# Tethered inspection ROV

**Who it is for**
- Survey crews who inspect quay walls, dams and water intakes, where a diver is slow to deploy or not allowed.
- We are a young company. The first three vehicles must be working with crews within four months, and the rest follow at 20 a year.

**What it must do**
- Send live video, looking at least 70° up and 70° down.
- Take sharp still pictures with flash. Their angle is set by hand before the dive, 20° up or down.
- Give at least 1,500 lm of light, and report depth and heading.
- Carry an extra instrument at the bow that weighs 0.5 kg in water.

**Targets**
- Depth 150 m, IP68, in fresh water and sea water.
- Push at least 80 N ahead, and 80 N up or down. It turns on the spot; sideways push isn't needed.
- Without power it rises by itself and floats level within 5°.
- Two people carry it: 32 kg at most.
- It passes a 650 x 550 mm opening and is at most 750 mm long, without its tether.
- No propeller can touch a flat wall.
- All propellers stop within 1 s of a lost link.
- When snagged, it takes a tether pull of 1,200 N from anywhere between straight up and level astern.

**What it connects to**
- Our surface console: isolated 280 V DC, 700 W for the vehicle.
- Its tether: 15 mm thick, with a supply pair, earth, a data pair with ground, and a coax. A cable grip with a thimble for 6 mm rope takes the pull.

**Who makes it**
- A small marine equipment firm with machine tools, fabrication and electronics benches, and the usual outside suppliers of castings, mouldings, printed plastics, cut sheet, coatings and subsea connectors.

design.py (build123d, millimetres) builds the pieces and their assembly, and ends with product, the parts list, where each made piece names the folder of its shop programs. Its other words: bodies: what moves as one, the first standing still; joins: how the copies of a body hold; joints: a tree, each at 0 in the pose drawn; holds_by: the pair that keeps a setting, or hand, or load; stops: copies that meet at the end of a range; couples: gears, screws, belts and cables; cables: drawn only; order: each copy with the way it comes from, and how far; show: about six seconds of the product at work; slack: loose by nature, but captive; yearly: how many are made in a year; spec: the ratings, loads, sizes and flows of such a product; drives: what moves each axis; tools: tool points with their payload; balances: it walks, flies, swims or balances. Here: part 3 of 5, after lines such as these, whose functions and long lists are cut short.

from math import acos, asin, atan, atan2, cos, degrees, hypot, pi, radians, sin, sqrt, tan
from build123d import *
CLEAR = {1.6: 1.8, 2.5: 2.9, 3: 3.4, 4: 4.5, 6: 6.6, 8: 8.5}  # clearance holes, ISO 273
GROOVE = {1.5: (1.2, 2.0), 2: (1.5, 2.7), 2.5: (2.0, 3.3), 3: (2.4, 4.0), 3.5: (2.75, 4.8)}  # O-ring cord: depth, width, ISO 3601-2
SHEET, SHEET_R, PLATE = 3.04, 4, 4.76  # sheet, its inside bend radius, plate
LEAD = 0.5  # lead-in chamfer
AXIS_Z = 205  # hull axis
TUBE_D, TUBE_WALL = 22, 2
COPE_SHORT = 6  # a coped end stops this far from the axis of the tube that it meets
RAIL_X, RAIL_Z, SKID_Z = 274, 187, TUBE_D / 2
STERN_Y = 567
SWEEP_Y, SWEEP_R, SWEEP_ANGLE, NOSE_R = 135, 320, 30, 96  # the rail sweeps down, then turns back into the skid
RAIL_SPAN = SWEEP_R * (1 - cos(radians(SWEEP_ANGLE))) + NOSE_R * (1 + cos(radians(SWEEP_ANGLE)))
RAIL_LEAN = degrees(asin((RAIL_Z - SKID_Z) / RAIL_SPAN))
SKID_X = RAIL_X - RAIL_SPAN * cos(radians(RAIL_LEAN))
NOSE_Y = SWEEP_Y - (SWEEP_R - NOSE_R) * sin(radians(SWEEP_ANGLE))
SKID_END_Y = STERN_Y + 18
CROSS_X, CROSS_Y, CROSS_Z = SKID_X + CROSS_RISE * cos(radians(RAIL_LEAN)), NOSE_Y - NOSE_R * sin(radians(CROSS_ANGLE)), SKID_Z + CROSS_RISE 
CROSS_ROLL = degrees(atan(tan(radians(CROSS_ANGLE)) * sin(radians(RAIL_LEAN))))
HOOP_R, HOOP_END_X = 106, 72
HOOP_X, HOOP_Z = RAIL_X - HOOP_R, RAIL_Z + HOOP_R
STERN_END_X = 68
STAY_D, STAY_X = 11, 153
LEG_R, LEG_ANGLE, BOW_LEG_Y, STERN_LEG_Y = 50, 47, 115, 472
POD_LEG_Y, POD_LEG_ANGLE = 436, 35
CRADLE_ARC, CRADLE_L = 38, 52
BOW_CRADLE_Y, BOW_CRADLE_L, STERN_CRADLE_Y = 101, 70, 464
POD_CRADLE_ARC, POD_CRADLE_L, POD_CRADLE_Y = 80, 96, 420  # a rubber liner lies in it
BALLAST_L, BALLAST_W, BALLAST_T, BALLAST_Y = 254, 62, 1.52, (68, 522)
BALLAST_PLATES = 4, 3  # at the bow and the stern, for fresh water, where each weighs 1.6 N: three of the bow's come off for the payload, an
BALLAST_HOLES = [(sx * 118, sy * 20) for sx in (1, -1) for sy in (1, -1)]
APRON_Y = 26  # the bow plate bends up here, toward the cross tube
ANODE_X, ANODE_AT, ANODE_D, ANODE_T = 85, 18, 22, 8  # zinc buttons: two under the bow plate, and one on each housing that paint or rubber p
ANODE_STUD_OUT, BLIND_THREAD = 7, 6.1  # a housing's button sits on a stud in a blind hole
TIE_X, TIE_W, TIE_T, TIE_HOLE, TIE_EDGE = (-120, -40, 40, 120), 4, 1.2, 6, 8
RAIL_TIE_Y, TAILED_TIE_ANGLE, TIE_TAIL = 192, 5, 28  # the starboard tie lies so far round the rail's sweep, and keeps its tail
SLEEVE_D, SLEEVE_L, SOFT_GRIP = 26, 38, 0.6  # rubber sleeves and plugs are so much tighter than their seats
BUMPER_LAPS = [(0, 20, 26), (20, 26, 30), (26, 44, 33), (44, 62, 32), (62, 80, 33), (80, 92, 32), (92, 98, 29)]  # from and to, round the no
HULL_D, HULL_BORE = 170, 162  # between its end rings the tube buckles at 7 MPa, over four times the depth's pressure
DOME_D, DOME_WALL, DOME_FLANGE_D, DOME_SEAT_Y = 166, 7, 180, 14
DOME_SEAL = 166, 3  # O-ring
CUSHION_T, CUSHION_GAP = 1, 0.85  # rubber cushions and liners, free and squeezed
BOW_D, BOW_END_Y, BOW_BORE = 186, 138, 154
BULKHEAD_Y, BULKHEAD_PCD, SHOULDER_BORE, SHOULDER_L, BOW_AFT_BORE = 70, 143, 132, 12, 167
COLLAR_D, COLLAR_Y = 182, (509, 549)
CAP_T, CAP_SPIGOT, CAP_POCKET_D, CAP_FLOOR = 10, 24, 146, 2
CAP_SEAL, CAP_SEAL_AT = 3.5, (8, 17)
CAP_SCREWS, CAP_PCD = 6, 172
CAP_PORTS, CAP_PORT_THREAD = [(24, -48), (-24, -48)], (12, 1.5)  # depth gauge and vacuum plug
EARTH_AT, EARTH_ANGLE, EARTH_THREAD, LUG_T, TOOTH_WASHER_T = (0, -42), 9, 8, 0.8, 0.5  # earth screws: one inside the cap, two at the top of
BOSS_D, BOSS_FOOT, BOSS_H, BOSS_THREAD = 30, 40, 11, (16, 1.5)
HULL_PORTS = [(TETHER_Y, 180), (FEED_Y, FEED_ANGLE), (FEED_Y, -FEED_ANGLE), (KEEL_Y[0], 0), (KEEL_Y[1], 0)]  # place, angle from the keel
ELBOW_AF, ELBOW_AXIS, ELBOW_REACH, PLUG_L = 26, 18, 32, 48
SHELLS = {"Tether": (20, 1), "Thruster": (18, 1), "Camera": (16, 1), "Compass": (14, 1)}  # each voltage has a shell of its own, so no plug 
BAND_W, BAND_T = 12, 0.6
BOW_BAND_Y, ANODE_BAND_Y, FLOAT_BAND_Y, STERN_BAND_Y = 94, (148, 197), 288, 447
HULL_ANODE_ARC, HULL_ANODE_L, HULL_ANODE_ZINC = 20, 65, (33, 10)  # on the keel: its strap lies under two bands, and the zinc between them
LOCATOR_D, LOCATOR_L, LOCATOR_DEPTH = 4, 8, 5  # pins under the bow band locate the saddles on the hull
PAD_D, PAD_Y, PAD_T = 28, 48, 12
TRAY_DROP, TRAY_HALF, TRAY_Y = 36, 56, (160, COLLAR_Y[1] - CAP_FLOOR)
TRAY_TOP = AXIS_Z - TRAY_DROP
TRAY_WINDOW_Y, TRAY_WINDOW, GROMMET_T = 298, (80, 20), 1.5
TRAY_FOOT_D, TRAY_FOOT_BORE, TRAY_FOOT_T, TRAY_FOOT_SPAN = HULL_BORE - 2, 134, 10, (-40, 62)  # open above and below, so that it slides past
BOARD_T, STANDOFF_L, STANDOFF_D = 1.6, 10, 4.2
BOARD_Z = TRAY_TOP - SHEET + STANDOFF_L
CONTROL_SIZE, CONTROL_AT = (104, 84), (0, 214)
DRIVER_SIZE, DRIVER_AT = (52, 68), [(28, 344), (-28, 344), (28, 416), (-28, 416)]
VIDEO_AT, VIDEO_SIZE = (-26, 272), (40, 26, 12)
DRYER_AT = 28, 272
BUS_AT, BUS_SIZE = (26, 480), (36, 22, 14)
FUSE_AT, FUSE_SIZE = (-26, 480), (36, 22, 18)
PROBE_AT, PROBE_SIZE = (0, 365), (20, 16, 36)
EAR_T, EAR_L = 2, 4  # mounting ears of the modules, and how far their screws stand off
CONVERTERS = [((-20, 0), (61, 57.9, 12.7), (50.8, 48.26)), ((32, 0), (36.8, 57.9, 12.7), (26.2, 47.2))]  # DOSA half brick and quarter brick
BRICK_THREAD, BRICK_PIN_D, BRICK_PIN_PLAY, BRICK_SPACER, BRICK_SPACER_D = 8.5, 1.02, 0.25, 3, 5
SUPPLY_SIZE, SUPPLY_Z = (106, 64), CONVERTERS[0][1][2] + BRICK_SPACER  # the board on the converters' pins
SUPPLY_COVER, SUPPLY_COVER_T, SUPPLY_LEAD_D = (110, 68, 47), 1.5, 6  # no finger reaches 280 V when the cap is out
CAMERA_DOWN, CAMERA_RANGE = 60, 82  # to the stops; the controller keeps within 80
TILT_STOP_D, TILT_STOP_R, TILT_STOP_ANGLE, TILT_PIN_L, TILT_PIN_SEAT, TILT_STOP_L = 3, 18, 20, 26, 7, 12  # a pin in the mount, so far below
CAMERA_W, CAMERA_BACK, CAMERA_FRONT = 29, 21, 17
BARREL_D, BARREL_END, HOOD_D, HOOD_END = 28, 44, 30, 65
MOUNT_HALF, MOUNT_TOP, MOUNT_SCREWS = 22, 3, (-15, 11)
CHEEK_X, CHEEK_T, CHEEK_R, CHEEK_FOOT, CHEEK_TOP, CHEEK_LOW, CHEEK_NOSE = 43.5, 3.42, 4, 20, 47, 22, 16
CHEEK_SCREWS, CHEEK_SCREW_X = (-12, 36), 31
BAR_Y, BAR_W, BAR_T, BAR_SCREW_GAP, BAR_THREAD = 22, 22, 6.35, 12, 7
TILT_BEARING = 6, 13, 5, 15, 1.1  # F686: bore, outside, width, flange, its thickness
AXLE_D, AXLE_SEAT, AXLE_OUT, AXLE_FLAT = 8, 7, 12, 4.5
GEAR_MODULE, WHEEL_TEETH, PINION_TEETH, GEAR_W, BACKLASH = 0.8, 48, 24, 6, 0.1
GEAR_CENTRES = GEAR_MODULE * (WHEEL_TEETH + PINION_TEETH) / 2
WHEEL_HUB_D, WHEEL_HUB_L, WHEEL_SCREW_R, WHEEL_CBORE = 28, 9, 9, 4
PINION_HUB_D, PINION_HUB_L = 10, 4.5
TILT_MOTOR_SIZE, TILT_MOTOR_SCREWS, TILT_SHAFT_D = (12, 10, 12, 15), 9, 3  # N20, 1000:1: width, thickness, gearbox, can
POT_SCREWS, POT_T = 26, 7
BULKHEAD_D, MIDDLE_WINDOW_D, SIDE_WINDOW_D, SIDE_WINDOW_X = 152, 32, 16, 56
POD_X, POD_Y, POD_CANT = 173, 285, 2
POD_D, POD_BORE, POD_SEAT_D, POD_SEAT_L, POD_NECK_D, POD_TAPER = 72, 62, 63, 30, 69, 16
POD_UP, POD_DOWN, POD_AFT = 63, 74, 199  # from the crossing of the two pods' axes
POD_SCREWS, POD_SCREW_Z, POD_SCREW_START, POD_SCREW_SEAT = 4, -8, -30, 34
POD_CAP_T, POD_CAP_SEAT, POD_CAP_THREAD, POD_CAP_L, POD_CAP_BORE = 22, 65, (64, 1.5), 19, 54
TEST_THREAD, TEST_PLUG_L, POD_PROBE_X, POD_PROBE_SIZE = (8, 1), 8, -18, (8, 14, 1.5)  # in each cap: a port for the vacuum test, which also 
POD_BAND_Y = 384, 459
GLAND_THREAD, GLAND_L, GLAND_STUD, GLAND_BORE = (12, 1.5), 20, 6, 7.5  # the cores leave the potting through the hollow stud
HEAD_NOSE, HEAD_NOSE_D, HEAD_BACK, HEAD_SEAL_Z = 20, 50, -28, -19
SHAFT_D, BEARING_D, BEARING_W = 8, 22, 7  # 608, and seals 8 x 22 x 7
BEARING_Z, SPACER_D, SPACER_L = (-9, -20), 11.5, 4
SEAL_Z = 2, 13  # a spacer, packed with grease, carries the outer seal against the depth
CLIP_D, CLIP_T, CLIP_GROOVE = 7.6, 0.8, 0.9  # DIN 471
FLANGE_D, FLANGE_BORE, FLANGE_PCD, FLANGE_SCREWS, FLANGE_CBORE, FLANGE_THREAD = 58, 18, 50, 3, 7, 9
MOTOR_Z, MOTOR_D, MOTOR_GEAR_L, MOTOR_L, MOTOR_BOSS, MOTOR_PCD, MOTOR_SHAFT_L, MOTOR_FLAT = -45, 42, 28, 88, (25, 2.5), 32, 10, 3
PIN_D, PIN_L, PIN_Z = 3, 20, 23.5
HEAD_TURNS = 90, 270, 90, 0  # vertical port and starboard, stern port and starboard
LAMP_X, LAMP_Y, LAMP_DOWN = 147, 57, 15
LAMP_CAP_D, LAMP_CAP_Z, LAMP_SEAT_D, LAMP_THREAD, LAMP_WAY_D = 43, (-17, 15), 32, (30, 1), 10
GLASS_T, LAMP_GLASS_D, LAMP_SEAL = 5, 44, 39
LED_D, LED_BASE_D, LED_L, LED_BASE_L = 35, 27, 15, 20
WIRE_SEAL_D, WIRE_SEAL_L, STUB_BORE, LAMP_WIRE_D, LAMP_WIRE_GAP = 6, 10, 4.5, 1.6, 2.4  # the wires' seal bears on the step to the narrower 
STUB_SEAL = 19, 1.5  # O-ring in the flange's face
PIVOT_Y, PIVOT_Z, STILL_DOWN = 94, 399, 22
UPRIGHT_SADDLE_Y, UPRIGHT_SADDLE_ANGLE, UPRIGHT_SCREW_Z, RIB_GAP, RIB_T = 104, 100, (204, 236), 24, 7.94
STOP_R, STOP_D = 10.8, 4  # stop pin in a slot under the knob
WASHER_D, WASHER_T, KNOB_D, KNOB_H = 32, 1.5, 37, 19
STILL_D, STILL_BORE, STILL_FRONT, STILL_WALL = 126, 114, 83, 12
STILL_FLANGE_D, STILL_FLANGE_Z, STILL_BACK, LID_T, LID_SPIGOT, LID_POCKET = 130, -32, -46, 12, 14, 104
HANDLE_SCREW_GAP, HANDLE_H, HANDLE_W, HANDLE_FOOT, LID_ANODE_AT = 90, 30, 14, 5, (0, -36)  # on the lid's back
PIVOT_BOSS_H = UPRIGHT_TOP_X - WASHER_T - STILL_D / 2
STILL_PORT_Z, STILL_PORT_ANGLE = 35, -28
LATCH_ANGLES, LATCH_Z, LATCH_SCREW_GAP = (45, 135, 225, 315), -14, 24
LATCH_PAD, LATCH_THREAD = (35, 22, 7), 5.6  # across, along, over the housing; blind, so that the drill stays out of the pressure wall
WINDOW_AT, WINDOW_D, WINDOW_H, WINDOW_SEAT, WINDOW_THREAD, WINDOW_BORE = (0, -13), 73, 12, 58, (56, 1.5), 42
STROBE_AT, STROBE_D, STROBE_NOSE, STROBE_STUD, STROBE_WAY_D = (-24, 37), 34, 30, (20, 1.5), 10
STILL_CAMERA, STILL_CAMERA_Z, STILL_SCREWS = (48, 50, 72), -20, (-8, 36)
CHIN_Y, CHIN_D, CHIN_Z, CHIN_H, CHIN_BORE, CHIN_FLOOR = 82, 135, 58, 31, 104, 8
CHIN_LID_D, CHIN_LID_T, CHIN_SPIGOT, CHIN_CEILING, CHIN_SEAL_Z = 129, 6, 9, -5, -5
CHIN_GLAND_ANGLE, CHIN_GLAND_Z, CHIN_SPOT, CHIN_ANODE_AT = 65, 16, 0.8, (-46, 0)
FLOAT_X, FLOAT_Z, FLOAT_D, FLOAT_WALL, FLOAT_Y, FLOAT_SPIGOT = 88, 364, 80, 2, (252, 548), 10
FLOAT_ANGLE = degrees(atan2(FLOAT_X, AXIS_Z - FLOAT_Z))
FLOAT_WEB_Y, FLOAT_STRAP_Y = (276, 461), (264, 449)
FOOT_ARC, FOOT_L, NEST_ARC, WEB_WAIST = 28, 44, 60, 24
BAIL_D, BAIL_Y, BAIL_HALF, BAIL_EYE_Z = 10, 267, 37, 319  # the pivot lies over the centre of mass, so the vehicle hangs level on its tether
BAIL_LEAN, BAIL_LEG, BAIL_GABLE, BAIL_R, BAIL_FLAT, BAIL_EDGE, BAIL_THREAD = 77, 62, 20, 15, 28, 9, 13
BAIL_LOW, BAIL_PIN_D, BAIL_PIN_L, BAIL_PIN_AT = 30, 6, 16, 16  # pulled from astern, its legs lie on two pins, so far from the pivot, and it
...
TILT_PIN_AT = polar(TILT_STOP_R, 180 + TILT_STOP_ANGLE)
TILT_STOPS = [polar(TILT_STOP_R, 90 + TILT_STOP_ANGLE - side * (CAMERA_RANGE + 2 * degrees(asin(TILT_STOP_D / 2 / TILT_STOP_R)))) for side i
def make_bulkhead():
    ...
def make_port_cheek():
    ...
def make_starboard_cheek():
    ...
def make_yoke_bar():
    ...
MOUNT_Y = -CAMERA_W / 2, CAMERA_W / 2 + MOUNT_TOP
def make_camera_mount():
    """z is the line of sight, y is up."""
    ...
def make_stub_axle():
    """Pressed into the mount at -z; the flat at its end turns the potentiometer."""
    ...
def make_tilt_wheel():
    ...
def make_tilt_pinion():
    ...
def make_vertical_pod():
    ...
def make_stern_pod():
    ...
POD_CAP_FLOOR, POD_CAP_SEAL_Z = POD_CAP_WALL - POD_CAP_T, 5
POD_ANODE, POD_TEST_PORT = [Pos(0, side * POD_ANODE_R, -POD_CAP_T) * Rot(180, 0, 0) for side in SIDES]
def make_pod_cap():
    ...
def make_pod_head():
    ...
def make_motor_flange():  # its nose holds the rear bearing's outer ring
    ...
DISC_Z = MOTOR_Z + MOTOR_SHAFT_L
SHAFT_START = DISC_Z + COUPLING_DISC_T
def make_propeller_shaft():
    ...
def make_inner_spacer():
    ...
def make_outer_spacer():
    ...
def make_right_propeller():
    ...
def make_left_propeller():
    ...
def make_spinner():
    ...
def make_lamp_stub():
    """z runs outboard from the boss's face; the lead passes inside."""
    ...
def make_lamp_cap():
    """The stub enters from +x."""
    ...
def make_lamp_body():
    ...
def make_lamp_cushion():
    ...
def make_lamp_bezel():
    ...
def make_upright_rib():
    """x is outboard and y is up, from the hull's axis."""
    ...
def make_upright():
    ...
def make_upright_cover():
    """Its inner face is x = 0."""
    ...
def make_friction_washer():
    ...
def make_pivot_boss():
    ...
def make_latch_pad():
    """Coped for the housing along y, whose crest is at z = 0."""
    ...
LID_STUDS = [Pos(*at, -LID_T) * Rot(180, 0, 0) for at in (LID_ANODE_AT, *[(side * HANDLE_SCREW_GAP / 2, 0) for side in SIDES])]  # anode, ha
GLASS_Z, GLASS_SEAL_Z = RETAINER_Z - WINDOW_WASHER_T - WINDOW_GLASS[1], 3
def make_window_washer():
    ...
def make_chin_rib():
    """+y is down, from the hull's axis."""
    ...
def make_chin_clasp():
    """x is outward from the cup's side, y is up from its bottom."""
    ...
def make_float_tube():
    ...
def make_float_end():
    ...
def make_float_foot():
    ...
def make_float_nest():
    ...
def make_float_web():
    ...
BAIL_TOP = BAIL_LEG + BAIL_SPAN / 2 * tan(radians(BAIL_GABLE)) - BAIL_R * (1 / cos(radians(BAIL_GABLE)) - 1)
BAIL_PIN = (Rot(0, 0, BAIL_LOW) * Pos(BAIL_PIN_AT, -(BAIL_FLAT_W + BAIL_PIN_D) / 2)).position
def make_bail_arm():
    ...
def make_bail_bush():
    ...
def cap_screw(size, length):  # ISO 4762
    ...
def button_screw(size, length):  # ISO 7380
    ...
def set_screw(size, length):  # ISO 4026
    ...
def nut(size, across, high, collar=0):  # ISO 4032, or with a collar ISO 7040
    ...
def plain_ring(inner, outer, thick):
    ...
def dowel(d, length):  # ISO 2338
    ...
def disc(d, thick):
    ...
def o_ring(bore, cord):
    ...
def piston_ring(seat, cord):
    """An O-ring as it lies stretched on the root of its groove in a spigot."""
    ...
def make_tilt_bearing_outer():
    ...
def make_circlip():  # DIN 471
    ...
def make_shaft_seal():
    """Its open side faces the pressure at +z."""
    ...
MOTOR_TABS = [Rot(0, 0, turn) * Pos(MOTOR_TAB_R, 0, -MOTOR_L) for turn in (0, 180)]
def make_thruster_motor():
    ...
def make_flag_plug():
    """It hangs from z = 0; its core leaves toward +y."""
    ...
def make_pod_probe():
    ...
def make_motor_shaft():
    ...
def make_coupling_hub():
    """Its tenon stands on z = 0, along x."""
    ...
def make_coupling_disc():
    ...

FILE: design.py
def make_tilt_motor():  # N20
    wide, thick, gears, can = TILT_MOTOR_SIZE
    with BuildPart() as motor:
        Box(wide, thick, 1.5, align=DOWN)  # front plate
        with Locations((0, 0, 1 - gears)):
            Box(wide, thick, 1, align=DOWN)
        with Locations(*[(side * (wide / 2 - 1.1), side * (1.1 - thick / 2), -0.5) for side in SIDES]):
            Cylinder(1, gears - 1, align=DOWN)  # posts between the plates
        with Locations((-1.8, -1.8, 0.8 - gears)):
            Cylinder(2.9, 3.2, align=UP)  # a middle gear
        Cylinder(2, 0.8, align=UP)
        Hole(TILT_SHAFT_D / 2 + 0.03, 2)
        with Locations(*[(side * TILT_MOTOR_SCREWS / 2, 0) for side in SIDES]):
            Hole(0.8, 2)
        with BuildSketch(Plane.XY.offset(-gears)):
            Circle(wide / 2)
            Rectangle(wide + 1, thick, mode=Mode.INTERSECT)
        extrude(amount=-can)
        with Locations((0, 0, -gears - can)):
            Cylinder(2.5, 1, align=DOWN)  # rear bearing
            with Locations((-4, 0), (4, 0)):
                Box(0.4, 1.8, 2, align=DOWN)  # terminals
    return motor.part


def make_tilt_motor_shaft():
    with BuildPart() as shaft:
        with Locations((0, 0, -4.5)):
            Cylinder(TILT_SHAFT_D / 2, 14.5, align=UP)
        with Locations((0, 1, 1)):
            Box(TILT_SHAFT_D, TILT_SHAFT_D, 10, align=(Align.CENTER, Align.MIN, Align.MIN), mode=Mode.SUBTRACT)
        with BuildSketch(Plane.XY.offset(-4.5)):
            Circle(3.3)
            with PolarLocations(3.5, 22):
                Rectangle(0.9, 0.5)  # teeth of the last gear
        extrude(amount=2.8)
    return shaft.part


def make_potentiometer():
    with BuildPart() as pot:
        Cylinder(9.5, POT_T, align=UP)
        with BuildSketch():
            SlotCenterToCenter(POT_SCREWS, 7, rotation=90)
        extrude(amount=EAR_T)
        with Locations((-9, 0, 2)):
            Box(8, 8, POT_T - 2, align=UP)  # plug
        Hole(5.55)
        Hole(7, 1.6)
        with Locations(*[(0, side * POT_SCREWS / 2) for side in SIDES]):
            Hole(CLEAR[3] / 2)
    return pot.part


def make_potentiometer_rotor():
    d = TILT_BEARING[0] + 0.04
    with BuildPart() as rotor:
        with BuildSketch(Plane.XY.offset(2)):
            Circle(5.5)
            Circle(d / 2, mode=Mode.SUBTRACT)
            with Locations((0, AXLE_FLAT - d / 2 + 0.04)):
                Rectangle(d, 2, align=(Align.CENTER, Align.MIN))
        extrude(amount=POT_T - 2)
    return rotor.part


C_MOUNT, FILTER_THREAD, FILTER_L = 25.4, (25.5, 0.5), 2.5


def make_video_camera():
    with BuildPart() as camera:
        with BuildSketch(Plane.XY.offset(-CAMERA_BACK)):
            RectangleRounded(CAMERA_W, CAMERA_W, 2)
        extrude(amount=CAMERA_BACK + CAMERA_FRONT)
        with Locations((0, 0, CAMERA_FRONT)):
            Hole(C_MOUNT / 2, 4)
        with Locations(*[Pos(0, CAMERA_W / 2, z) * Rot(90, 0, 0) for z in MOUNT_SCREWS]):
            Hole(3 / 2, 4)
        with Locations((0, 0, -CAMERA_BACK)):
            Cylinder(4, 3, align=DOWN)  # socket
    return camera.part


def make_lens():
    with BuildPart() as lens:
        revolve(turned((0, CAMERA_FRONT - 3.5), (C_MOUNT, CAMERA_FRONT - 3.5), (C_MOUNT, CAMERA_FRONT), (BARREL_D, CAMERA_FRONT), (BARREL_D, BARREL_END), (0, BARREL_END)), Axis.Z)
        with Locations(*[radial(BARREL_D / 2, z, 30)[0] for z in (24, 35)]):
            Hole(1, 1.5)
        with Locations((0, 0, BARREL_END)):
            Hole(FILTER_THREAD[0] / 2, FILTER_L + 0.6)
    return lens.part


def make_wide_converter():
    with BuildPart() as front:
        revolve(turned((0, BARREL_END - FILTER_L), (FILTER_THREAD[0], BARREL_END - FILTER_L), (FILTER_THREAD[0], BARREL_END), (HOOD_D, BARREL_END, 1), (HOOD_D, HOOD_END, LEAD),
                       (HOOD_D - 3, HOOD_END), (HOOD_D - 10, HOOD_END - 5), (0, HOOD_END - 3)), Axis.Z)
    return front.part

def make_still_camera():
    w, h, length = STILL_CAMERA
    with BuildPart() as camera:
        with BuildSketch(Plane.XY.offset(STILL_CAMERA_Z)):
            RectangleRounded(w, h, 4)
        extrude(amount=length)
        front = STILL_FRONT + GLASS_Z - 2
        revolve(turned((0, STILL_CAMERA_Z + length), (38, STILL_CAMERA_Z + length), (38, front, 1), (32, front), (26, front - 4), (0, front - 2)), Axis.Z)
        with Locations(*[Pos(0, -h / 2, z) * Rot(90, 0, 0) for z in STILL_SCREWS]):
            Hole(3 / 2, 6)
    return camera.part


def reflector_light(d, length, base_d, base_l):
    """A light in its reflector; the rim is at z = 0."""
    with BuildPart() as light:
        revolve(turned((0, -length - base_l), (base_d, -length - base_l, LEAD), (base_d, -length), (d, -length), (d, 0), (d - 2, 0), (0.4 * d, 3 - length, rad(4)), (0, 3 - length)), Axis.Z)
        with Locations((0, 0, 3 - length)):
            Cylinder(4, 2, align=UP)
    return light.part


def make_wire_seal():
    """In a flooded lamp the water presses it onto its step, and round the two solid cores."""
    with BuildPart() as seal:
        revolve(turned((0, 0), (WIRE_SEAL_D + SOFT_GRIP, 0, LEAD), (WIRE_SEAL_D + SOFT_GRIP, WIRE_SEAL_L), (0, WIRE_SEAL_L)), Axis.Z)
        with GridLocations(LAMP_WIRE_GAP, 0, 2, 1):
            Hole(LAMP_WIRE_D / 2)
    return seal.part


def round_grommet(hole):
    with BuildPart() as grommet:
        revolve(annulus(hole - 2 * GROMMET_T, hole + 2 * GROMMET_T, -GROMMET_T, SHEET + GROMMET_T), Axis.Z)
        revolve(annulus(hole, 2 * hole, 0, SHEET), Axis.Z, mode=Mode.SUBTRACT)
    return grommet.part


def make_tray_edging():
    long, wide = TRAY_WINDOW
    with BuildPart() as edging:
        with BuildSketch(Plane.XY.offset(-GROMMET_T)):
            SlotOverall(long + 2 * GROMMET_T, wide + 2 * GROMMET_T)
            SlotOverall(long - 2 * GROMMET_T, wide - 2 * GROMMET_T, mode=Mode.SUBTRACT)
        extrude(amount=SHEET + 2 * GROMMET_T)
        with BuildSketch():
            Rectangle(2 * long, 2 * wide)
            SlotOverall(long, wide, mode=Mode.SUBTRACT)
        extrude(amount=SHEET, mode=Mode.SUBTRACT)
    return edging.part


def make_earth_lug():  # DIN 46237
    with BuildPart() as lug:
        with BuildSketch():
            Circle(4)
            Rectangle(4, 14, align=(Align.CENTER, Align.MIN))
            Circle(4.3 / 2, mode=Mode.SUBTRACT)
        extrude(amount=LUG_T)
        with Locations(Pos(0, 8, 2.2) * Rot(-90, 0, 0)):
            Cylinder(2.2, 7, align=UP)
    return lug.part


def module(size):
    """A potted module with two ears."""
    with BuildPart() as body:
        with BuildSketch():
            RectangleRounded(*size[:2], 2)
        extrude(amount=size[2])
        with BuildSketch():
            SlotCenterToCenter(size[0] + 2 * EAR_L, 7)
            with Locations(*ears(size)):
                Circle(CLEAR[3] / 2, mode=Mode.SUBTRACT)
        extrude(amount=EAR_T)
    return body.part


def converter(k):
    _, size, holes = CONVERTERS[k]
    with BuildPart() as brick:
        with BuildSketch():
            RectangleRounded(*size[:2], 2)
            with Locations(*corners(holes, 0)):
                Circle(CLEAR[3] / 2, mode=Mode.SUBTRACT)
        extrude(amount=size[2])
        for at, d, _ in brick_pins(k).values():
            with Locations((*at, size[2])):
                Cylinder(d / 2, BRICK_SPACER + BOARD_T + 1.4, align=UP)
    return brick.part


def make_dryer():
    with BuildPart() as pack:
        Box(40, 24, 10, align=UP)
        fillet(pack.edges(), 3)
    return pack.part


def screwed_fitting(thread, length, across, high, tail=(0, 0)):
    """A stud with a sealed hexagon: depth gauge, vacuum plug, cable penetrator."""
    with BuildPart() as fitting:
        Cylinder(thread[0] / 2, length, align=DOWN)
        with BuildSketch():
            RegularPolygon(across / 2, 6, major_radius=False)
        extrude(amount=high)
        if tail[0]:
            Cylinder(tail[0] / 2, tail[1], align=UP)
    return fitting.part


def make_penetrator():
    with BuildPart() as fitting:
        add(screwed_fitting(GLAND_THREAD, GLAND_STUD, 16, 6, (14, GLAND_L)))
        Cylinder(GLAND_BORE / 2, GLAND_STUD, align=DOWN, mode=Mode.SUBTRACT)
    return fitting.part


ELBOW_SOCKET = Pos(ELBOW_REACH, 0, ELBOW_AXIS) * Rot(0, 90, 0)


def elbow(shell):
    """A right-angle bulkhead connector; its socket looks along +x."""
    with BuildPart() as body:
        with BuildSketch(Plane.YZ.offset(-16)):
            with Locations((0, ELBOW_AXIS)):
                RegularPolygon(ELBOW_AF / 2, 6, major_radius=False)
        extrude(amount=30)
        chamfer(body.faces().sort_by(Axis.X)[0].edges(), 2)
        with Locations(Pos(0, 0, ELBOW_AXIS) * Rot(0, 90, 0)):
            Cylinder(12.5, ELBOW_REACH, align=UP)
        Cylinder(13, ELBOW_AXIS - 6, align=UP)
        Cylinder(BOSS_THREAD[0] / 2, BOSS_H - 1, align=DOWN)
        with Locations(ELBOW_SOCKET):
            Hole(shell[0] / 2, 12)
    return body.part


def plug(shell):
    sleeve = max(21, shell[0] + 3)
    with BuildPart() as body:
        revolve(turned((0, -12), (shell[0], -12, 1), (shell[0], 0), (sleeve, 0), (sleeve, 26, 1), (17, 26), (15, PLUG_L), (0, PLUG_L)), Axis.Z)
        for z in (31, 36, 41):
            revolve(annulus(13.5, 22, z, z + 2), Axis.Z, mode=Mode.SUBTRACT)
    return body.part


def strap_section(radius, plates, thick, grow):
    """The room inside a band that is drawn tight round a cylinder and the plates on it: (middle angle, arc) each."""
    low, high = radius + grow, radius + thick + grow
    leave = degrees(acos(radius / (radius + thick)))
    with BuildSketch() as section:
        if not plates:
            Circle(low)
        else:
            with BuildLine():
                for (middle, arc), (after, wide) in zip(plates, [*plates[1:], (plates[0][0] + 360, plates[0][1])]):
                    a, b = middle + arc / 2, after - wide / 2
                    ThreePointArc(polar(high, a - arc), polar(high, middle), polar(high, a))
                    if b - a > 2 * leave + 1:
                        Line(polar(high, a), polar(low, a + leave))
                        ThreePointArc(polar(low, a + leave), polar(low, (a + b) / 2), polar(low, b - leave))
                        Line(polar(low, b - leave), polar(high, b))
                    else:
                        Line(polar(high, a), polar(high, b))
            make_face()
    return section.sketch


def worm_band(radius, plates, screw_at, thick=SHEET):
    """A worm-drive clamp, DIN 3017."""
    with BuildPart() as band:
        extrude(strap_section(radius, plates, thick, BAND_T), BAND_W / 2, both=True)
        with Locations(Rot(0, 0, -screw_at) * Pos(0, radius + 5.5)):
            Cylinder(4.5, 18, rotation=(0, 90, 0))
            Cylinder(3.5, 26, rotation=(0, 90, 0))
            Box(16, 5.5, BAND_W, align=(Align.CENTER, Align.MAX, Align.CENTER))
        extrude(strap_section(radius, plates, thick, 0), BAND_W, both=True, mode=Mode.SUBTRACT)
    return band.part


def cable_tie(d, reach=0, tail=0):
    """Round a tube, and through a hole that lies so far along +x."""
    with BuildPart() as tie:
        for grow, mode in ((TIE_T, Mode.ADD), (0, Mode.SUBTRACT)):
            with BuildSketch():
                Circle(d / 2 + grow)
                if reach:
                    small = SHEET / 2 + 0.7
                    lean = degrees(asin((d / 2 - small) / reach))
                    a, b = polar(d / 2 + grow, lean), polar(small + grow, lean)
                    Polygon((a[0], -a[1]), (reach + b[0], -b[1]), (reach + b[0], b[1]), a, align=None)
                    with Locations((reach, 0)):
                        Circle(small + grow)
            extrude(amount=TIE_W / 2, both=True, mode=mode)
        with Locations((-d / 2 - 0.2, 0)):
            Box(4, 5, 6, align=(Align.MAX, Align.CENTER, Align.CENTER))
        if tail:
            with Locations((-d / 2 - 2, 0)):
                Box(TIE_T, tail, TIE_W, align=(Align.MAX, Align.MAX, Align.CENTER))
    return tie.part


def make_bumper():
    """Tape wound round the nose bend, about that bend's centre."""
    with BuildPart() as bumper:
        for start, end, d in BUMPER_LAPS:
            with BuildSketch(Plane.XZ.rotated((0, 0, start))):
                with Locations((NOSE_R, 0)):
                    Circle(d / 2)
            revolve(axis=Axis.Z, revolution_arc=end - start)
        Torus(NOSE_R, TUBE_D / 2, rotation=(0, 0, 180), mode=Mode.SUBTRACT)
    return bumper.part


def make_anode():
    with BuildPart() as anode:
        revolve(turned((4, 0), (ANODE_D, 0), (ANODE_D - 3, -ANODE_T, rad(2)), (4, -ANODE_T)), Axis.Z)
    return anode.part


def make_hull_anode():
    long, thick = HULL_ANODE_ZINC
    with BuildPart() as anode:
        add(cradle(HULL_D / 2, HULL_ANODE_ARC, HULL_ANODE_L))
        add(cradle(HULL_D / 2 + SHEET, HULL_ANODE_ARC, long, thick))
    return anode.part


def make_lid_handle():
    """A bridge handle along x."""
    end, leg = HANDLE_SCREW_GAP / 2 + 6, HANDLE_SCREW_GAP / 2 - 5
    half = [(leg - 7, HANDLE_H - 8, rad(5)), (leg - 7, 0), (end, 0), (end, HANDLE_FOOT, rad(1)), (leg, HANDLE_FOOT), (leg, HANDLE_H, rad(10))]
    with BuildPart() as handle:
        extrude(outline(*half, *[(-x, *rest) for x, *rest in reversed(half)], plane=Plane.XZ), HANDLE_W / 2, both=True)
        with GridLocations(HANDLE_SCREW_GAP, 0, 2, 1):
            Hole(CLEAR[4] / 2)
    return handle.part


def make_rest_pad():
    """Stuck on the bow section, under the still camera."""
    with BuildPart() as pad:
        revolve(turned((0, -2), (PAD_D, -2), (PAD_D - 2, PAD_T, rad(2)), (0, PAD_T)), Axis.Z)
        with Locations((0, 0, -BOW_D / 2)):
            Cylinder(BOW_D / 2, 2 * PAD_D, rotation=(90, 0, 0), mode=Mode.SUBTRACT)
    return pad.part


KNOB_STUD = 20


def make_knob():
    with BuildPart() as knob:
        revolve(turned((0, -KNOB_STUD), (8, -KNOB_STUD, 1), (8, 0), (24, 0), (24, 4), (KNOB_D, 6), (KNOB_D, KNOB_H - 1, rad(4)), (19, KNOB_H - 1), (19, KNOB_H - 2), (17, KNOB_H - 2), (17, KNOB_H, rad(1)), (0, KNOB_H)), Axis.Z)
        with Locations(*circle_of(KNOB_D + 12, 0, 7)):
            Cylinder(7.5, KNOB_H, align=UP, mode=Mode.SUBTRACT)
    return knob.part


LATCH_REACH = LATCH_Z - STILL_BACK + LID_T  # from its screws to the back of the lid


def make_latch():
    """A spring toggle latch, shut: base, lever, two springs and a claw; +y is toward the lid."""
    with BuildPart() as latch:
        with BuildSketch():
            SlotCenterToCenter(LATCH_SCREW_GAP, 9)
            Rectangle(17, 26, align=(Align.CENTER, Align.MIN))
            with Locations(*[(side * LATCH_SCREW_GAP / 2, 0) for side in SIDES]):
                Circle(CLEAR[4] / 2, mode=Mode.SUBTRACT)
        extrude(amount=1.5)
        extrude(outline((-2, 0.5), (26, 0.5), (26, 9), (4, 9, rad(4)), (-2, 4), plane=Plane.YZ), 7.5, both=True)  # lever
        with Locations((0, 3, 7)):
            Box(11, 4, 7, mode=Mode.SUBTRACT)
        with Locations(*[(0, y, 6) for y in (16, LATCH_REACH - 4)]):
            Cylinder(1.6, 32, rotation=(0, 90, 0))  # pins
        with Locations(*[Pos(side * 13, 15, 6) * Rot(-90, 0, 0) for side in SIDES]):
            Cylinder(2.4, LATCH_REACH - 18, align=UP)
            with Locations(*[(0, 0, 7 + 2.6 * k) for k in range(6)]):
                Cylinder(3.8, 1.6)  # coils
        claw = LATCH_PAD[2] + STILL_D / 2 - STILL_FLANGE_D / 2 + 8
        extrude(outline((24, 5), (LATCH_REACH, 5), (LATCH_REACH, -claw), (LATCH_REACH + 2, -claw), (LATCH_REACH + 2, 15, rad(3)), (30, 15, rad(2)), (24, 10), plane=Plane.YZ), 9, both=True)
        with Locations((0, 29, 14)):
            Box(14, 7, 10, mode=Mode.SUBTRACT)
    return latch.part


THIMBLE_R, THIMBLE_L, THIMBLE_D = 10, 32, 5


def make_thimble():
    """The eye of the cable grip; its point is at +x."""
    lean = degrees(asin((THIMBLE_R - 3) / THIMBLE_L))
    with BuildPart() as thimble:
        with BuildLine() as eye:
            a, b = polar(THIMBLE_R, lean), polar(3, lean)
            ThreePointArc(a, (-THIMBLE_R, 0), (a[0], -a[1]))
            Line((a[0], -a[1]), (THIMBLE_L + b[0], -b[1]))
            ThreePointArc((THIMBLE_L + b[0], -b[1]), (THIMBLE_L + 3, 0), (THIMBLE_L + b[0], b[1]))
            Line((THIMBLE_L + b[0], b[1]), a)
        with BuildSketch(Plane(eye.wire() @ 0, z_dir=eye.wire() % 0)):
            Circle(THIMBLE_D / 2)
        sweep(path=eye.wire())
    return thimble.part


# ---------------------------------------------------------------- places
def frame_at(origin, x, z):
    return Location(Plane(origin, x_dir=x, z_dir=z))


def along_y(x, y, z, angle=0):
    """On an axis that runs aft; its +y points down, turned toward port by the angle."""
    return Pos(x, y, z) * Rot(-90, 0, 0) * Rot(0, 0, -angle)


def round_hull(y, angle=0):
    return along_y(0, y, AXIS_Z, angle)


def on_hull(y, angle, d=HULL_D):
    """On the hull's skin, looking outward; its -y points aft."""
    return round_hull(y, angle) * Pos(0, d / 2, 0) * Rot(-90, 0, 0)


def pitched(x, y, z, down):
    """Looking forward and so many degrees down."""
    return Pos(x, y, z) * Rot(90 + down, 0, 0)


def on_still(z, angle):
    """On the still-camera housing's skin, looking outward; its +y points to the lid."""
    return STILL * radial(STILL_D / 2, z, angle)[0] * Rot(0, 0, -90)


def up(z):
    return Pos(0, 0, z)


FLIP = Rot(180, 0, 0)
HULL = round_hull(0)
STERN_CAP = round_hull(COLLAR_Y[1])
CAP_INSIDE = STERN_CAP * up(-CAP_FLOOR)
TRAY = up(TRAY_TOP)
YOKE = up(AXIS_Z)
CAMERA = pitched(0, 0, AXIS_Z, CAMERA_DOWN)
STILL = pitched(0, PIVOT_Y, PIVOT_Z, STILL_DOWN)
WINDOW = STILL * Pos(*WINDOW_AT, STILL_FRONT)
STROBE = STILL * Pos(*STROBE_AT, STILL_FRONT)
CHIN = Pos(0, CHIN_Y, CHIN_Z)
CHIN_LID = CHIN * up(CHIN_H)
COMPASS = CHIN_LID * up(CHIN_CEILING) * FLIP
BOW_PLATE = Pos(0, APRON_Y, SKID_Z)
BAIL = Pos(0, BAIL_Y, BAIL_EYE_Z) * Rot(BAIL_LEAN, 0, 0) * Rot(0, 0, 90)
BAIL_PIVOTS = [Pos(side * BAIL_HALF, BAIL_Y, BAIL_EYE_Z) * Rot(0, side * 90, 0) for side in SIDES]
BAIL_ARMS = [frame_at((side * (BAIL_ARM_X + BAIL_ARM_T / 2), BAIL_Y, BAIL_EYE_Z), (0, 1, 0), (1, 0, 0)) for side in SIDES]
BAIL_PINS = [Pos(side * BAIL_ARM_X, BAIL_Y + BAIL_PIN.X, BAIL_EYE_Z + BAIL_PIN.Y) * Rot(0, side * 90, 0) for side in SIDES]
RAILS = [frame_at((side * RAIL_X, STERN_Y - COPE_SHORT, RAIL_Z), (0, -1, 0), (sin(radians(RAIL_LEAN)), 0, -side * cos(radians(RAIL_LEAN)))) for side in SIDES]
NOSES = [rail * Pos(STERN_Y - COPE_SHORT - NOSE_Y, RAIL_SPAN - NOSE_R) * Rot(0, 0, SWEEP_ANGLE - 90) for rail in RAILS]
SWEEP = RAILS[1] * Pos(RAIL_ROUTE[0], SWEEP_R)  # the centre of the starboard rail's first bend
TAILED_TIE = SWEEP * Rot(0, 0, TAILED_TIE_ANGLE) * SWEEP.inverse() * along_y(-RAIL_X, SWEEP_Y, RAIL_Z)
TUBE_ENDS = [*[frame_at((side * SKID_X, SKID_END_Y, SKID_Z), (1, 0, 0), (0, 1, 0)) for side in SIDES],
             *[frame_at((side * x, y, HOOP_Z), (0, 0, -1), (-side, 0, 0)) for x, y in ((HOOP_END_X, POD_Y - HOOP_R), (HOOP_END_X, POD_Y + HOOP_R), (STERN_END_X, STERN_Y)) for side in SIDES]]
PODS = [Pos(side * POD_X, POD_Y, RAIL_Z) * Rot(0, -side * POD_CANT, 0) for side in SIDES]
VERTICAL_PODS = [pod * up(POD_UP) for pod in PODS]
STERN_PODS = [pod * along_y(0, POD_AFT, 0) for pod in PODS]
POD_CAPS = [pod * up(-POD_DOWN) for pod in PODS]
HEADS = [pod * Rot(0, 0, start + turn) for pod, start, turn in zip(VERTICAL_PODS + STERN_PODS, (POD_SCREW_START, POD_SCREW_START, 45, 45), HEAD_TURNS)]
FLAGS = [head * up(MOTOR_Z) * tab for head in HEADS for tab in MOTOR_TABS]
POD_PROBES = [cap * Pos(POD_PROBE_X, 0, POD_CAP_FLOOR) for cap in POD_CAPS]
LAMPS = [pitched(side * LAMP_X, LAMP_Y, AXIS_Z, LAMP_DOWN) * Rot(0, 0, 90 + 90 * side) for side in SIDES]
STUBS = [on_hull(LAMP_Y, side * 90, BOW_D) * up(BOSS_H) for side in SIDES]
UPRIGHTS = [Pos(0, PIVOT_Y, 0) * Rot(0, 0, 90 - 90 * side) for side in SIDES]
PIVOTS = [on_still(0, 0), on_still(0, 180) * Rot(0, 0, 180)]
PIVOT_FACES = [pivot * up(PIVOT_BOSS_H) for pivot in PIVOTS]
LATCHES = [on_still(LATCH_Z, angle) for angle in LATCH_ANGLES]
HULL_BOSSES = [on_hull(y, angle) for y, angle in HULL_PORTS]
STILL_BOSS = on_still(STILL_PORT_Z, STILL_PORT_ANGLE)
ELBOWS = [boss_at * up(BOSS_H) * Rot(0, 0, turn) for boss_at, turn in zip([*HULL_BOSSES, STILL_BOSS], (-90, -90, -90, -12, 90, 90))]
PLUGS = [place * ELBOW_SOCKET for place in ELBOWS]
CHIN_GLAND = CHIN * radial(CHIN_D / 2 - CHIN_SPOT, CHIN_GLAND_Z, CHIN_GLAND_ANGLE)[0]
GLANDS = [*[cap * up(-POD_CAP_T) * FLIP for cap in POD_CAPS], CHIN_GLAND]
CLASPS = [CHIN * Rot(0, 0, -90 * side) * Pos(CHIN_D / 2, 0, 0) * Rot(90, 0, 0) for side in SIDES]
SADDLES = [round_hull(y, side * FLOAT_ANGLE) for side in SIDES for y in FLOAT_WEB_Y]
BALLASTS = [Pos(0, y, SKID_Z + SHEET / 2) for y in BALLAST_Y]
ANODE_SEATS = [*[cap * POD_ANODE for cap in POD_CAPS], CHIN * Pos(*CHIN_ANODE_AT, CHIN_H + CHIN_LID_T), STILL * up(STILL_BACK) * LID_STUDS[0]]
HANDLE = STILL * up(STILL_BACK - LID_T) * FLIP
LOCATORS = [HULL * at for at in LOCATOR_HOLES]
CRADLE_SCREWS = [HULL * at * up(SHEET) for at in CRADLE_THREADS]
COUPLING_HUBS = [head * hub for head in HEADS for hub in (up(DISC_Z), up(SHAFT_START) * Rot(0, 0, 90) * FLIP)]  # on the motor's shaft, on the propeller's
AXLES = [CAMERA * Pos(side * MOUNT_HALF, 0, 0) * Rot(0, side * 90, 0) for side in SIDES]
TILT_BEARINGS = [YOKE * Pos(side * (CHEEK_X - TILT_BEARING[4]), 0, 0) * Rot(0, side * 90, 0) for side in SIDES]
WHEEL = AXLES[1] * up(WHEEL_HUB_L)
TILT_MOTOR = YOKE * frame_at((-CHEEK_X - CHEEK_T, GEAR_CENTRES, 0), (0, 1, 0), (1, 0, 0))
PINION = YOKE * frame_at((-MOUNT_HALF - WHEEL_HUB_L - GEAR_W, GEAR_CENTRES, 0), (0, 1, 0), (1, 0, 0)) * Rot(0, 0, 180 / PINION_TEETH)
POT = YOKE * frame_at((CHEEK_X + CHEEK_T, 0, 0), (0, -1, 0), (1, 0, 0))
BRICKS = [CAP_INSIDE * Pos(*at) * FLIP for at, *_ in CONVERTERS]
CAP_FACE = CAP_INSIDE * FLIP
SUPPLY = CAP_FACE * up(SUPPLY_Z)
EARTHS = [*[HULL * at for at in HULL_EARTHS], CAP_INSIDE * Pos(*EARTH_AT) * FLIP]
PROBE = Pos(*PROBE_AT, TRAY_TOP - SHEET) * FLIP
THIMBLE = Pos((BAIL * Pos(BAIL_TOP, 0, 0)).position) * Rot(0, 0, 90) * Rot(0, 8, 0) * Rot(90, 0, 0) * Pos(THIMBLE_R - THIMBLE_D / 2 - BAIL_D / 2 - 0.05, 0, 0)
BOW_PLATES = [(0, CRADLE_ARC), *[(a, CRADLE_ARC) for a in (LEG_ANGLE, UPRIGHT_SADDLE_ANGLE, 360 - UPRIGHT_SADDLE_ANGLE, 360 - LEG_ANGLE)]]
FLOAT_FEET = [(FLOAT_ANGLE, FOOT_ARC), (360 - FLOAT_ANGLE, FOOT_ARC)]
STERN_PLATES = [(LEG_ANGLE, CRADLE_ARC), *FLOAT_FEET, (360 - LEG_ANGLE, CRADLE_ARC)]
TIE_REACH = TUBE_D / 2 + TIE_EDGE - TIE_HOLE / 2 - 0.4

if __name__ == "__main__":
    guard_hoop, guard_post, guard_stay, stern_strut = make_guard_hoop(), make_guard_post(), make_guard_stay(), make_stern_strut()
    bow_leg, stern_leg, pod_leg, ballast_plate = make_bow_leg(), make_stern_leg(), make_pod_leg(), make_ballast_plate()
    bow_cradle, hull_cradle, pod_cradle, upright_saddle = make_bow_cradle(), make_hull_cradle(), make_pod_cradle(), make_upright_saddle()
    hull_boss, lamp_boss, driver_board, stub_axle = make_hull_boss(), make_lamp_boss(), make_driver_board(), make_stub_axle()
    vertical_pod, stern_pod, pod_cap, pod_head = make_vertical_pod(), make_stern_pod(), make_pod_cap(), make_pod_head()
    motor_flange, propeller_shaft, inner_spacer, outer_spacer = make_motor_flange(), make_propeller_shaft(), make_inner_spacer(), make_outer_spacer()
    right_propeller, left_propeller, spinner = make_right_propeller(), make_left_propeller(), make_spinner()
    lamp_stub, lamp_cap, lamp_body, lamp_bezel = make_lamp_stub(), make_lamp_cap(), make_lamp_body(), make_lamp_bezel()
    upright_rib, upright, upright_cover, friction_washer = make_upright_rib(), make_upright(), make_upright_cover(), make_friction_washer()
    pivot_boss, latch_pad, chin_rib, chin_clasp = make_pivot_boss(), make_latch_pad(), make_chin_rib(), make_chin_clasp()
    float_tube, float_end, float_foot, float_web, float_nest = make_float_tube(), make_float_end(), make_float_foot(), make_float_web(), make_float_nest()
    bumper, tube_plug, anode, knob, latch, window_washer = make_bumper(), make_tube_plug(), make_anode(), make_knob(), make_latch(), make_window_washer()
    elbows, plugs = {name: elbow(shell) for name, shell in SHELLS.items()}, {name: plug(shell) for name, shell in SHELLS.items()}
    coupling_hub, coupling_disc, earth_lug = make_coupling_hub(), make_coupling_disc(), make_earth_lug()
    locating_pin, tilt_stop, tooth_washer, brick_spacer = dowel(LOCATOR_D, LOCATOR_L), dowel(TILT_STOP_D, TILT_STOP_L), plain_ring(4.3, 8, TOOTH_WASHER_T), plain_ring(3.2, BRICK_SPACER_D, BRICK_SPACER)
    thruster_motor, shaft_seal, circlip, tilt_bearing_outer = make_thruster_motor(), make_shaft_seal(), make_circlip(), make_tilt_bearing_outer()
    motor_shaft, drive_pin, stop_pin = make_motor_shaft(), dowel(PIN_D, PIN_L), dowel(STOP_D, 16)
    inner_ring, outer_ring = plain_ring(SHAFT_D, 12.5, BEARING_W), plain_ring(12.6, BEARING_D, BEARING_W)
    tilt_bearing_inner, standoff = plain_ring(TILT_BEARING[0], TILT_BEARING[0] + 2.3, TILT_BEARING[2]), plain_ring(3, STANDOFF_D, STANDOFF_L)
    m16x5, m3x6, m3x8, m3x16, m3x25 = cap_screw(1.6, 5), cap_screw(3, 6), cap_screw(3, 8), cap_screw(3, 16), cap_screw(3, 25)
    m3x12, m4x6, m4x8, m4x10, m4x12, m4x16 = cap_screw(3, 12), cap_screw(4, 6), cap_screw(4, 8), cap_screw(4, 10), cap_screw(4, 12), cap_screw(4, 16)
    b3x8, b4x10 = button_screw(3, 8), button_screw(4, 10)
    b3x6, b4x8, b6x12, b6x16 = button_screw(3, 6), button_screw(4, 8), button_screw(6, 12), button_screw(6, 16)
    s3x4, s4x12, m4_nut, m6_nut, m6_washer = set_screw(3, 4), set_screw(4, 12), nut(4, 7, 3.2), nut(6, 10, 5.2, 1.8), plain_ring(6.4, 12, 1.6)
    cap_seal, head_seal, pod_cap_seal = piston_ring(HULL_BORE, CAP_SEAL), piston_ring(POD_SEAT_D, 2.5), piston_ring(POD_CAP_SEAT, 2.5)
    stub_seal, spigot_seal, lamp_cap_seal, lamp_glass_seal = o_ring(*STUB_SEAL), o_ring(9.5, 1.5), piston_ring(LAMP_SEAT_D, 2), o_ring(LAMP_SEAL, 2)
    lamp_cushion, wire_seal, lamp_glass, led = make_lamp_cushion(), make_wire_seal(), disc(LAMP_GLASS_D, GLASS_T), reflector_light(LED_D, LED_L, LED_BASE_D, LED_BASE_L)
    gland, test_plug, pod_probe, flag_plug = make_penetrator(), screwed_fitting(TEST_THREAD, TEST_PLUG_L, 11, 5), make_pod_probe(), make_flag_plug()
    bail_arm, bail_pin = make_bail_arm(), dowel(BAIL_PIN_D, BAIL_PIN_L)
    pod_band, float_band = worm_band(POD_D / 2, [(0, POD_CRADLE_ARC)], 220, SHEET + CUSHION_GAP), worm_band(FLOAT_D / 2, [(0, NEST_ARC)], 100)
    bail_bush, anode_band, pod_liner = make_bail_bush(), worm_band(HULL_D / 2, [(0, HULL_ANODE_ARC)], 76), make_pod_liner()
    side_grommet = round_grommet(SIDE_WINDOW_D)
    plate_tie, sleeve_tie, sleeve = cable_tie(TUBE_D, TIE_REACH), cable_tie(SLEEVE_D), plain_ring(TUBE_D - SOFT_GRIP, SLEEVE_D, SLEEVE_L)
    assembly = Compound(children=[
        RAILS[0] * make_side_rail(),  # Port rail-1
        RAILS[1] * make_other_rail(),  # Starboard rail-1

        Pos(-CROSS_X, CROSS_Y, CROSS_Z) * Rot(-CROSS_ROLL, 0, 0) * Rot(0, 90, 0) * make_cross_tube(),  # Cross tube-1
        frame_at((STERN_END_X, STERN_Y, HOOP_Z), (1, 0, 0), (0, 1, 0)) * make_stern_hoop(),  # Stern hoop-1
        *[Pos(side * SKID_X, STERN_Y, SKID_Z) * stern_strut for side in SIDES],  # Stern strut
        *[Pos(side * RAIL_X, POD_Y, RAIL_Z) * Rot(0, 0, 90 + 90 * side) * guard_post for side in SIDES],  # Guard post
        *[frame_at((side * HOOP_END_X, POD_Y - HOOP_R, HOOP_Z), (side, 0, 0), (0, 0, side)) * guard_hoop for side in SIDES],  # Guard hoop
        *[along_y(side * STAY_X, POD_Y + HOOP_R + TUBE_D / 2, HOOP_Z) * guard_stay for side in SIDES],  # Guard stay
        *[frame_at((side * SKID_X, BOW_LEG_Y, SKID_Z + COPE_SHORT), (0, 0, 1), (0, -side, 0)) * bow_leg for side in SIDES],  # Bow leg
        *[frame_at((side * SKID_X, STERN_LEG_Y, SKID_Z + COPE_SHORT), (0, 0, 1), (0, -side, 0)) * stern_leg for side in SIDES],  # Stern leg
        *[Pos(side * SKID_X, POD_LEG_Y, SKID_Z) * Rot(0, side * POD_LEG_ANGLE, 0) * frame_at((0, 0, COPE_SHORT), (0, 0, 1), (0, -side, 0)) * pod_leg for side in SIDES],  # Pod leg
        *[round_hull(BOW_CRADLE_Y, side * LEG_ANGLE) * bow_cradle for side in SIDES],  # Bow cradle
        *[round_hull(STERN_CRADLE_Y, side * LEG_ANGLE) * hull_cradle for side in SIDES],  # Stern cradle
        *[along_y(side * POD_X, POD_CRADLE_Y, RAIL_Z) * pod_cradle for side in SIDES],  # Pod cradle
        *[along_y(side * POD_X, POD_CRADLE_Y, RAIL_Z) * pod_liner for side in SIDES],  # Pod liner
        BOW_PLATE * make_bow_plate(),  # Bow plate-1
        BALLASTS[1] * up(-SHEET) * make_stern_plate(),  # Stern plate-1
        *[place * up(k * BALLAST_T) * ballast_plate for place, count in zip(BALLASTS, BALLAST_PLATES) for k in range(count)],  # Ballast plate
        *[place * Pos(*at, count * BALLAST_T) * m4x16 for place, count in zip(BALLASTS, BALLAST_PLATES) for at in BALLAST_HOLES],  # Ballast screw
        *[place * Pos(*at, -SHEET) * FLIP * m4_nut for place in BALLASTS for at in BALLAST_HOLES],  # Ballast nut
        *[BOW_PLATE * APRON * Pos(side * ANODE_X, -ANODE_AT, -SHEET / 2) * anode for side in SIDES],  # Anode
        *[BOW_PLATE * APRON * Pos(side * ANODE_X, -ANODE_AT, SHEET / 2) * b4x8 for side in SIDES],  # Anode screw
        *[place * FLIP * anode for place in ANODE_SEATS],  # Housing anode
        *[place * up(ANODE_STUD_OUT) * s4x12 for place in ANODE_SEATS],  # Anode stud
        round_hull(sum(ANODE_BAND_Y) / 2) * make_hull_anode(),  # Hull anode-1
        *[place * bumper for place in NOSES],  # Bumper
        *[place * tube_plug for place in TUBE_ENDS],  # Tube plug
        *[place * up(2 - SLEEVE_L) * sleeve for place in TUBE_ENDS[-2:]],  # End sleeve
        *[place * up(z) * sleeve_tie for place in TUBE_ENDS[-2:] for z in (-4, -22)],  # Sleeve tie
        *[Pos(x, CROSS_Y, CROSS_Z) * APRON * frame_at((0, 0, 0), (0, 1, 0), (1, 0, 0)) * plate_tie for x in TIE_X],  # Plate tie
        along_y(RAIL_X, RAIL_TIE_Y, RAIL_Z, -90) * cable_tie(TUBE_D),  # Rail tie-1
        TAILED_TIE * cable_tie(TUBE_D, tail=TIE_TAIL),  # Tailed tie-1
        HULL * make_bow_section(),  # Bow section-1
        HULL * make_hull_tube(),  # Hull tube-1
        HULL * make_stern_collar(),  # Stern collar-1
        *[place * hull_boss for place in HULL_BOSSES],  # Hull boss
        *[place * up(-BOSS_H) * lamp_boss for place in STUBS],  # Lamp boss
        *[place * up(-LOCATOR_DEPTH) * locating_pin for place in LOCATORS],  # Locating pin
        *[place * b6x12 for place in CRADLE_SCREWS],  # Cradle screw
        HULL * up(DOME_SEAT_Y + GROOVE[3][0] / 2) * o_ring(*DOME_SEAL),  # Dome seal-1
        HULL * FLIP * make_dome(),  # Dome-1
        HULL * up(DOME_SEAT_Y - DOME_WALL - CUSHION_T) * make_dome_cushion(),  # Dome cushion-1
        HULL * up(RING_LIP_Y) * make_slip_washer(),  # Slip washer-1
        HULL * make_bow_ring(),  # Bow ring-1
        *[HULL * at * m3x6 for at in RING_SCREW_AT],  # Ring screw
        STERN_CAP * make_stern_cap(),  # Stern cap-1
        *[STERN_CAP * up(-z) * cap_seal for z in CAP_SEAL_AT],  # Stern seal
        *[STERN_CAP * at * m4x16 for at in circle_of(CAP_PCD, CAP_T, CAP_SCREWS)],  # Stern screw
        STERN_CAP * Pos(*CAP_PORTS[0], CAP_T) * screwed_fitting(CAP_PORT_THREAD, CAP_T + CAP_FLOOR, 19, 8, (15, 16)),  # Depth gauge-1
        STERN_CAP * Pos(*CAP_PORTS[1], CAP_T) * screwed_fitting(CAP_PORT_THREAD, CAP_T, 17, 7),  # Vacuum plug-1
        BRICKS[0] * converter(0),  # Thruster converter-1
        BRICKS[1] * converter(1),  # Service converter-1
        *[SUPPLY * Pos(*at, -BRICK_SPACER) * brick_spacer for at in CONVERTER_HOLES],  # Converter spacer
        SUPPLY * make_supply_board(),  # Supply board-1
        *[SUPPLY * Pos(*at, BOARD_T) * m3x25 for at in CONVERTER_HOLES],  # Converter screw
        CAP_FACE * make_supply_cover(),  # Supply cover-1
        *[CAP_FACE * Pos(*at, EAR_T) * m3x8 for at in ears(SUPPLY_COVER)],  # Cover screw
        *[place * earth_lug for place in EARTHS],  # Earth lug
        *[place * up(LUG_T) * tooth_washer for place in EARTHS],  # Earth washer
        *[place * up(TOOTH_WASHER_T + LUG_T) * m4x8 for place in EARTHS],  # Earth screw
        TRAY * make_tray(),  # Tray-1
        *[CAP_INSIDE * Pos(*at, -SHEET) * FLIP * m4x10 for at in TRAY_SCREWS],  # Tray screw
        round_hull(TRAY_Y[0] - TRAY_FOOT_T) * make_tray_foot(),  # Tray foot-1
        *[round_hull(TRAY_Y[0] - TRAY_FOOT_T) * Pos(*at) * FLIP * m3x16 for at in TRAY_SCREWS],  # Foot screw
        TRAY * Pos(0, TRAY_WINDOW_Y, -SHEET) * make_tray_edging(),  # Tray edging-1
        *[TRAY * Pos(*at, -SHEET) * standoff for at in BOARD_POSTS],  # Standoff
        Pos(*CONTROL_AT, BOARD_Z) * make_control_board(),  # Control board-1
        *[Pos(*at, BOARD_Z) * driver_board for at in DRIVER_AT],  # Driver board
        *[Pos(*at, BOARD_Z + BOARD_T) * m3x6 for at in BOARD_POSTS],  # Board screw
        TRAY * Pos(*VIDEO_AT) * module(VIDEO_SIZE),  # Video transmitter-1
        TRAY * Pos(*BUS_AT) * module(BUS_SIZE),  # Bus block-1
        TRAY * Pos(*FUSE_AT) * module(FUSE_SIZE),  # Fuse block-1
        *[TRAY * Pos(*at, EAR_T) * m3x6 for at in MODULE_SCREWS],  # Module screw
        PROBE * module(PROBE_SIZE),  # Leak probe-1
        *[PROBE * Pos(*at, EAR_T) * m3x6 for at in ears(PROBE_SIZE)],  # Probe screw
        TRAY * Pos(*DRYER_AT) * make_dryer(),  # Desiccant-1
        HULL * up(CHEEK_BACK) * make_bulkhead(),  # Bulkhead-1
        *[HULL * at * FLIP * m4x10 for at in circle_of(BULKHEAD_PCD, CHEEK_BACK, 4, 45)],  # Bulkhead screw
        HULL * up(CHEEK_BACK) * round_grommet(MIDDLE_WINDOW_D),  # Camera grommet-1
        *[HULL * Pos(side * SIDE_WINDOW_X, 0, CHEEK_BACK) * side_grommet for side in SIDES],  # Side grommet
        YOKE * make_port_cheek(),  # Port cheek-1
        YOKE * make_starboard_cheek(),  # Starboard cheek-1
        *[HULL * Pos(side * CHEEK_SCREW_X, -z, BULKHEAD_Y) * m3x6 for side in SIDES for z in CHEEK_SCREWS],  # Cheek screw
        YOKE * Pos(0, BAR_Y, BAR_Z) * make_yoke_bar(),  # Yoke bar-1
        *[YOKE * Pos(side * (CHEEK_X + CHEEK_T), *at) * Rot(0, side * 90, 0) * m3x8 for side in SIDES for at in BAR_SCREWS],  # Bar screw
        *[place * tilt_bearing_outer for place in TILT_BEARINGS],  # Tilt bearing outer
        *[place * tilt_bearing_inner for place in TILT_BEARINGS],  # Tilt bearing inner
        CAMERA * make_camera_mount(),  # Camera mount-1
        *[place * stub_axle for place in AXLES],  # Stub axle
        CAMERA * Pos(MOUNT_HALF - TILT_PIN_SEAT, *TILT_PIN_AT) * Rot(0, 90, 0) * dowel(TILT_STOP_D, TILT_PIN_L),  # Tilt pin-1
        *[YOKE * Pos(CHEEK_X + CHEEK_T, *at) * Rot(0, -90, 0) * tilt_stop for at in TILT_STOPS],  # Tilt stop
        CAMERA * make_video_camera(),  # Video camera-1
        CAMERA * make_lens(),  # Lens-1
        CAMERA * make_wide_converter(),  # Wide converter-1
        *[CAMERA * Pos(0, MOUNT_Y[1], z) * Rot(-90, 0, 0) * b3x6 for z in MOUNT_SCREWS],  # Camera screw
        WHEEL * make_tilt_wheel(),  # Tilt wheel-1
        *[WHEEL * at * m3x16 for at in circle_of(2 * WHEEL_SCREW_R, GEAR_W - WHEEL_CBORE, 2)],  # Wheel screw
        TILT_MOTOR * make_tilt_motor(),  # Tilt motor-1
        TILT_MOTOR * Rot(0, 0, 180 / PINION_TEETH) * make_tilt_motor_shaft(),  # Tilt motor shaft-1
        *[TILT_MOTOR * Pos(side * TILT_MOTOR_SCREWS / 2, 0, CHEEK_T) * m16x5 for side in SIDES],  # Tilt motor screw
        PINION * make_tilt_pinion(),  # Tilt pinion-1
        PINION * radial(4, -PINION_HUB_L / 2, 90)[0] * set_screw(2.5, 3),  # Pinion screw-1
        POT * make_potentiometer(),  # Potentiometer-1
        AXLES[0] * up(CHEEK_X + CHEEK_T - MOUNT_HALF) * make_potentiometer_rotor(),  # Potentiometer rotor-1
        *[POT * Pos(0, side * POT_SCREWS / 2, EAR_T) * m3x6 for side in SIDES],  # Potentiometer screw
        *[place * vertical_pod for place in VERTICAL_PODS],  # Vertical pod
        *[place * stern_pod for place in STERN_PODS],  # Stern pod
        *[place * pod_cap for place in POD_CAPS],  # Pod cap
        *[place * up(POD_CAP_SEAL_Z) * pod_cap_seal for place in POD_CAPS],  # Pod cap seal
        *[place * gland for place in GLANDS],  # Penetrator
        *[place * POD_TEST_PORT * test_plug for place in POD_CAPS],  # Test plug
        *[place * pod_probe for place in POD_PROBES],  # Pod probe
        *[along_y(side * POD_X, y, RAIL_Z) * Rot(0, 90 - 90 * side, 0) * pod_band for side in SIDES for y in POD_BAND_Y],  # Pod band
        *[place * pod_head for place in HEADS],  # Pod head
        *[place * up(HEAD_SEAL_Z) * head_seal for place in HEADS],  # Head seal
        *[place * at * b3x8 for place in HEADS for at in radial(POD_SCREW_SEAT, POD_SCREW_Z, 0, POD_SCREWS)],  # Head screw
        *[place * up(z) * shaft_seal for place in HEADS for z in SEAL_Z],  # Shaft seal
        *[place * up(SEAL_Z[0] + BEARING_W) * outer_spacer for place in HEADS],  # Seal spacer
        *[place * up(z) * outer_ring for place in HEADS for z in BEARING_Z],  # Bearing outer
        *[place * up(z) * inner_ring for place in HEADS for z in BEARING_Z],  # Bearing inner
        *[place * up(BEARING_Z[1] + BEARING_W) * inner_spacer for place in HEADS],  # Inner spacer
        *[place * up(BEARING_Z[1] + BEARING_W) * outer_spacer for place in HEADS],  # Outer spacer
        *[place * up(BEARING_Z[1] - CLIP_T) * circlip for place in HEADS],  # Circlip
        *[place * motor_flange for place in HEADS],  # Motor flange
        *[place * at * FLIP * m3x25 for place in HEADS for at in circle_of(FLANGE_PCD, MOTOR_Z, FLANGE_SCREWS, 30)],  # Flange screw
        *[place * up(MOTOR_Z) * thruster_motor for place in HEADS],  # Thruster motor
        *[place * up(MOTOR_Z) * motor_shaft for place in HEADS],  # Motor shaft
        *[place * flag_plug for place in FLAGS],  # Flag plug
        *[place * at * m4x16 for place in HEADS for at in circle_of(MOTOR_PCD, HEAD_BACK - FLANGE_CBORE, 4, 45)],  # Motor screw
        *[place * propeller_shaft for place in HEADS],  # Propeller shaft
        *[place * coupling_hub for place in COUPLING_HUBS],  # Coupling hub
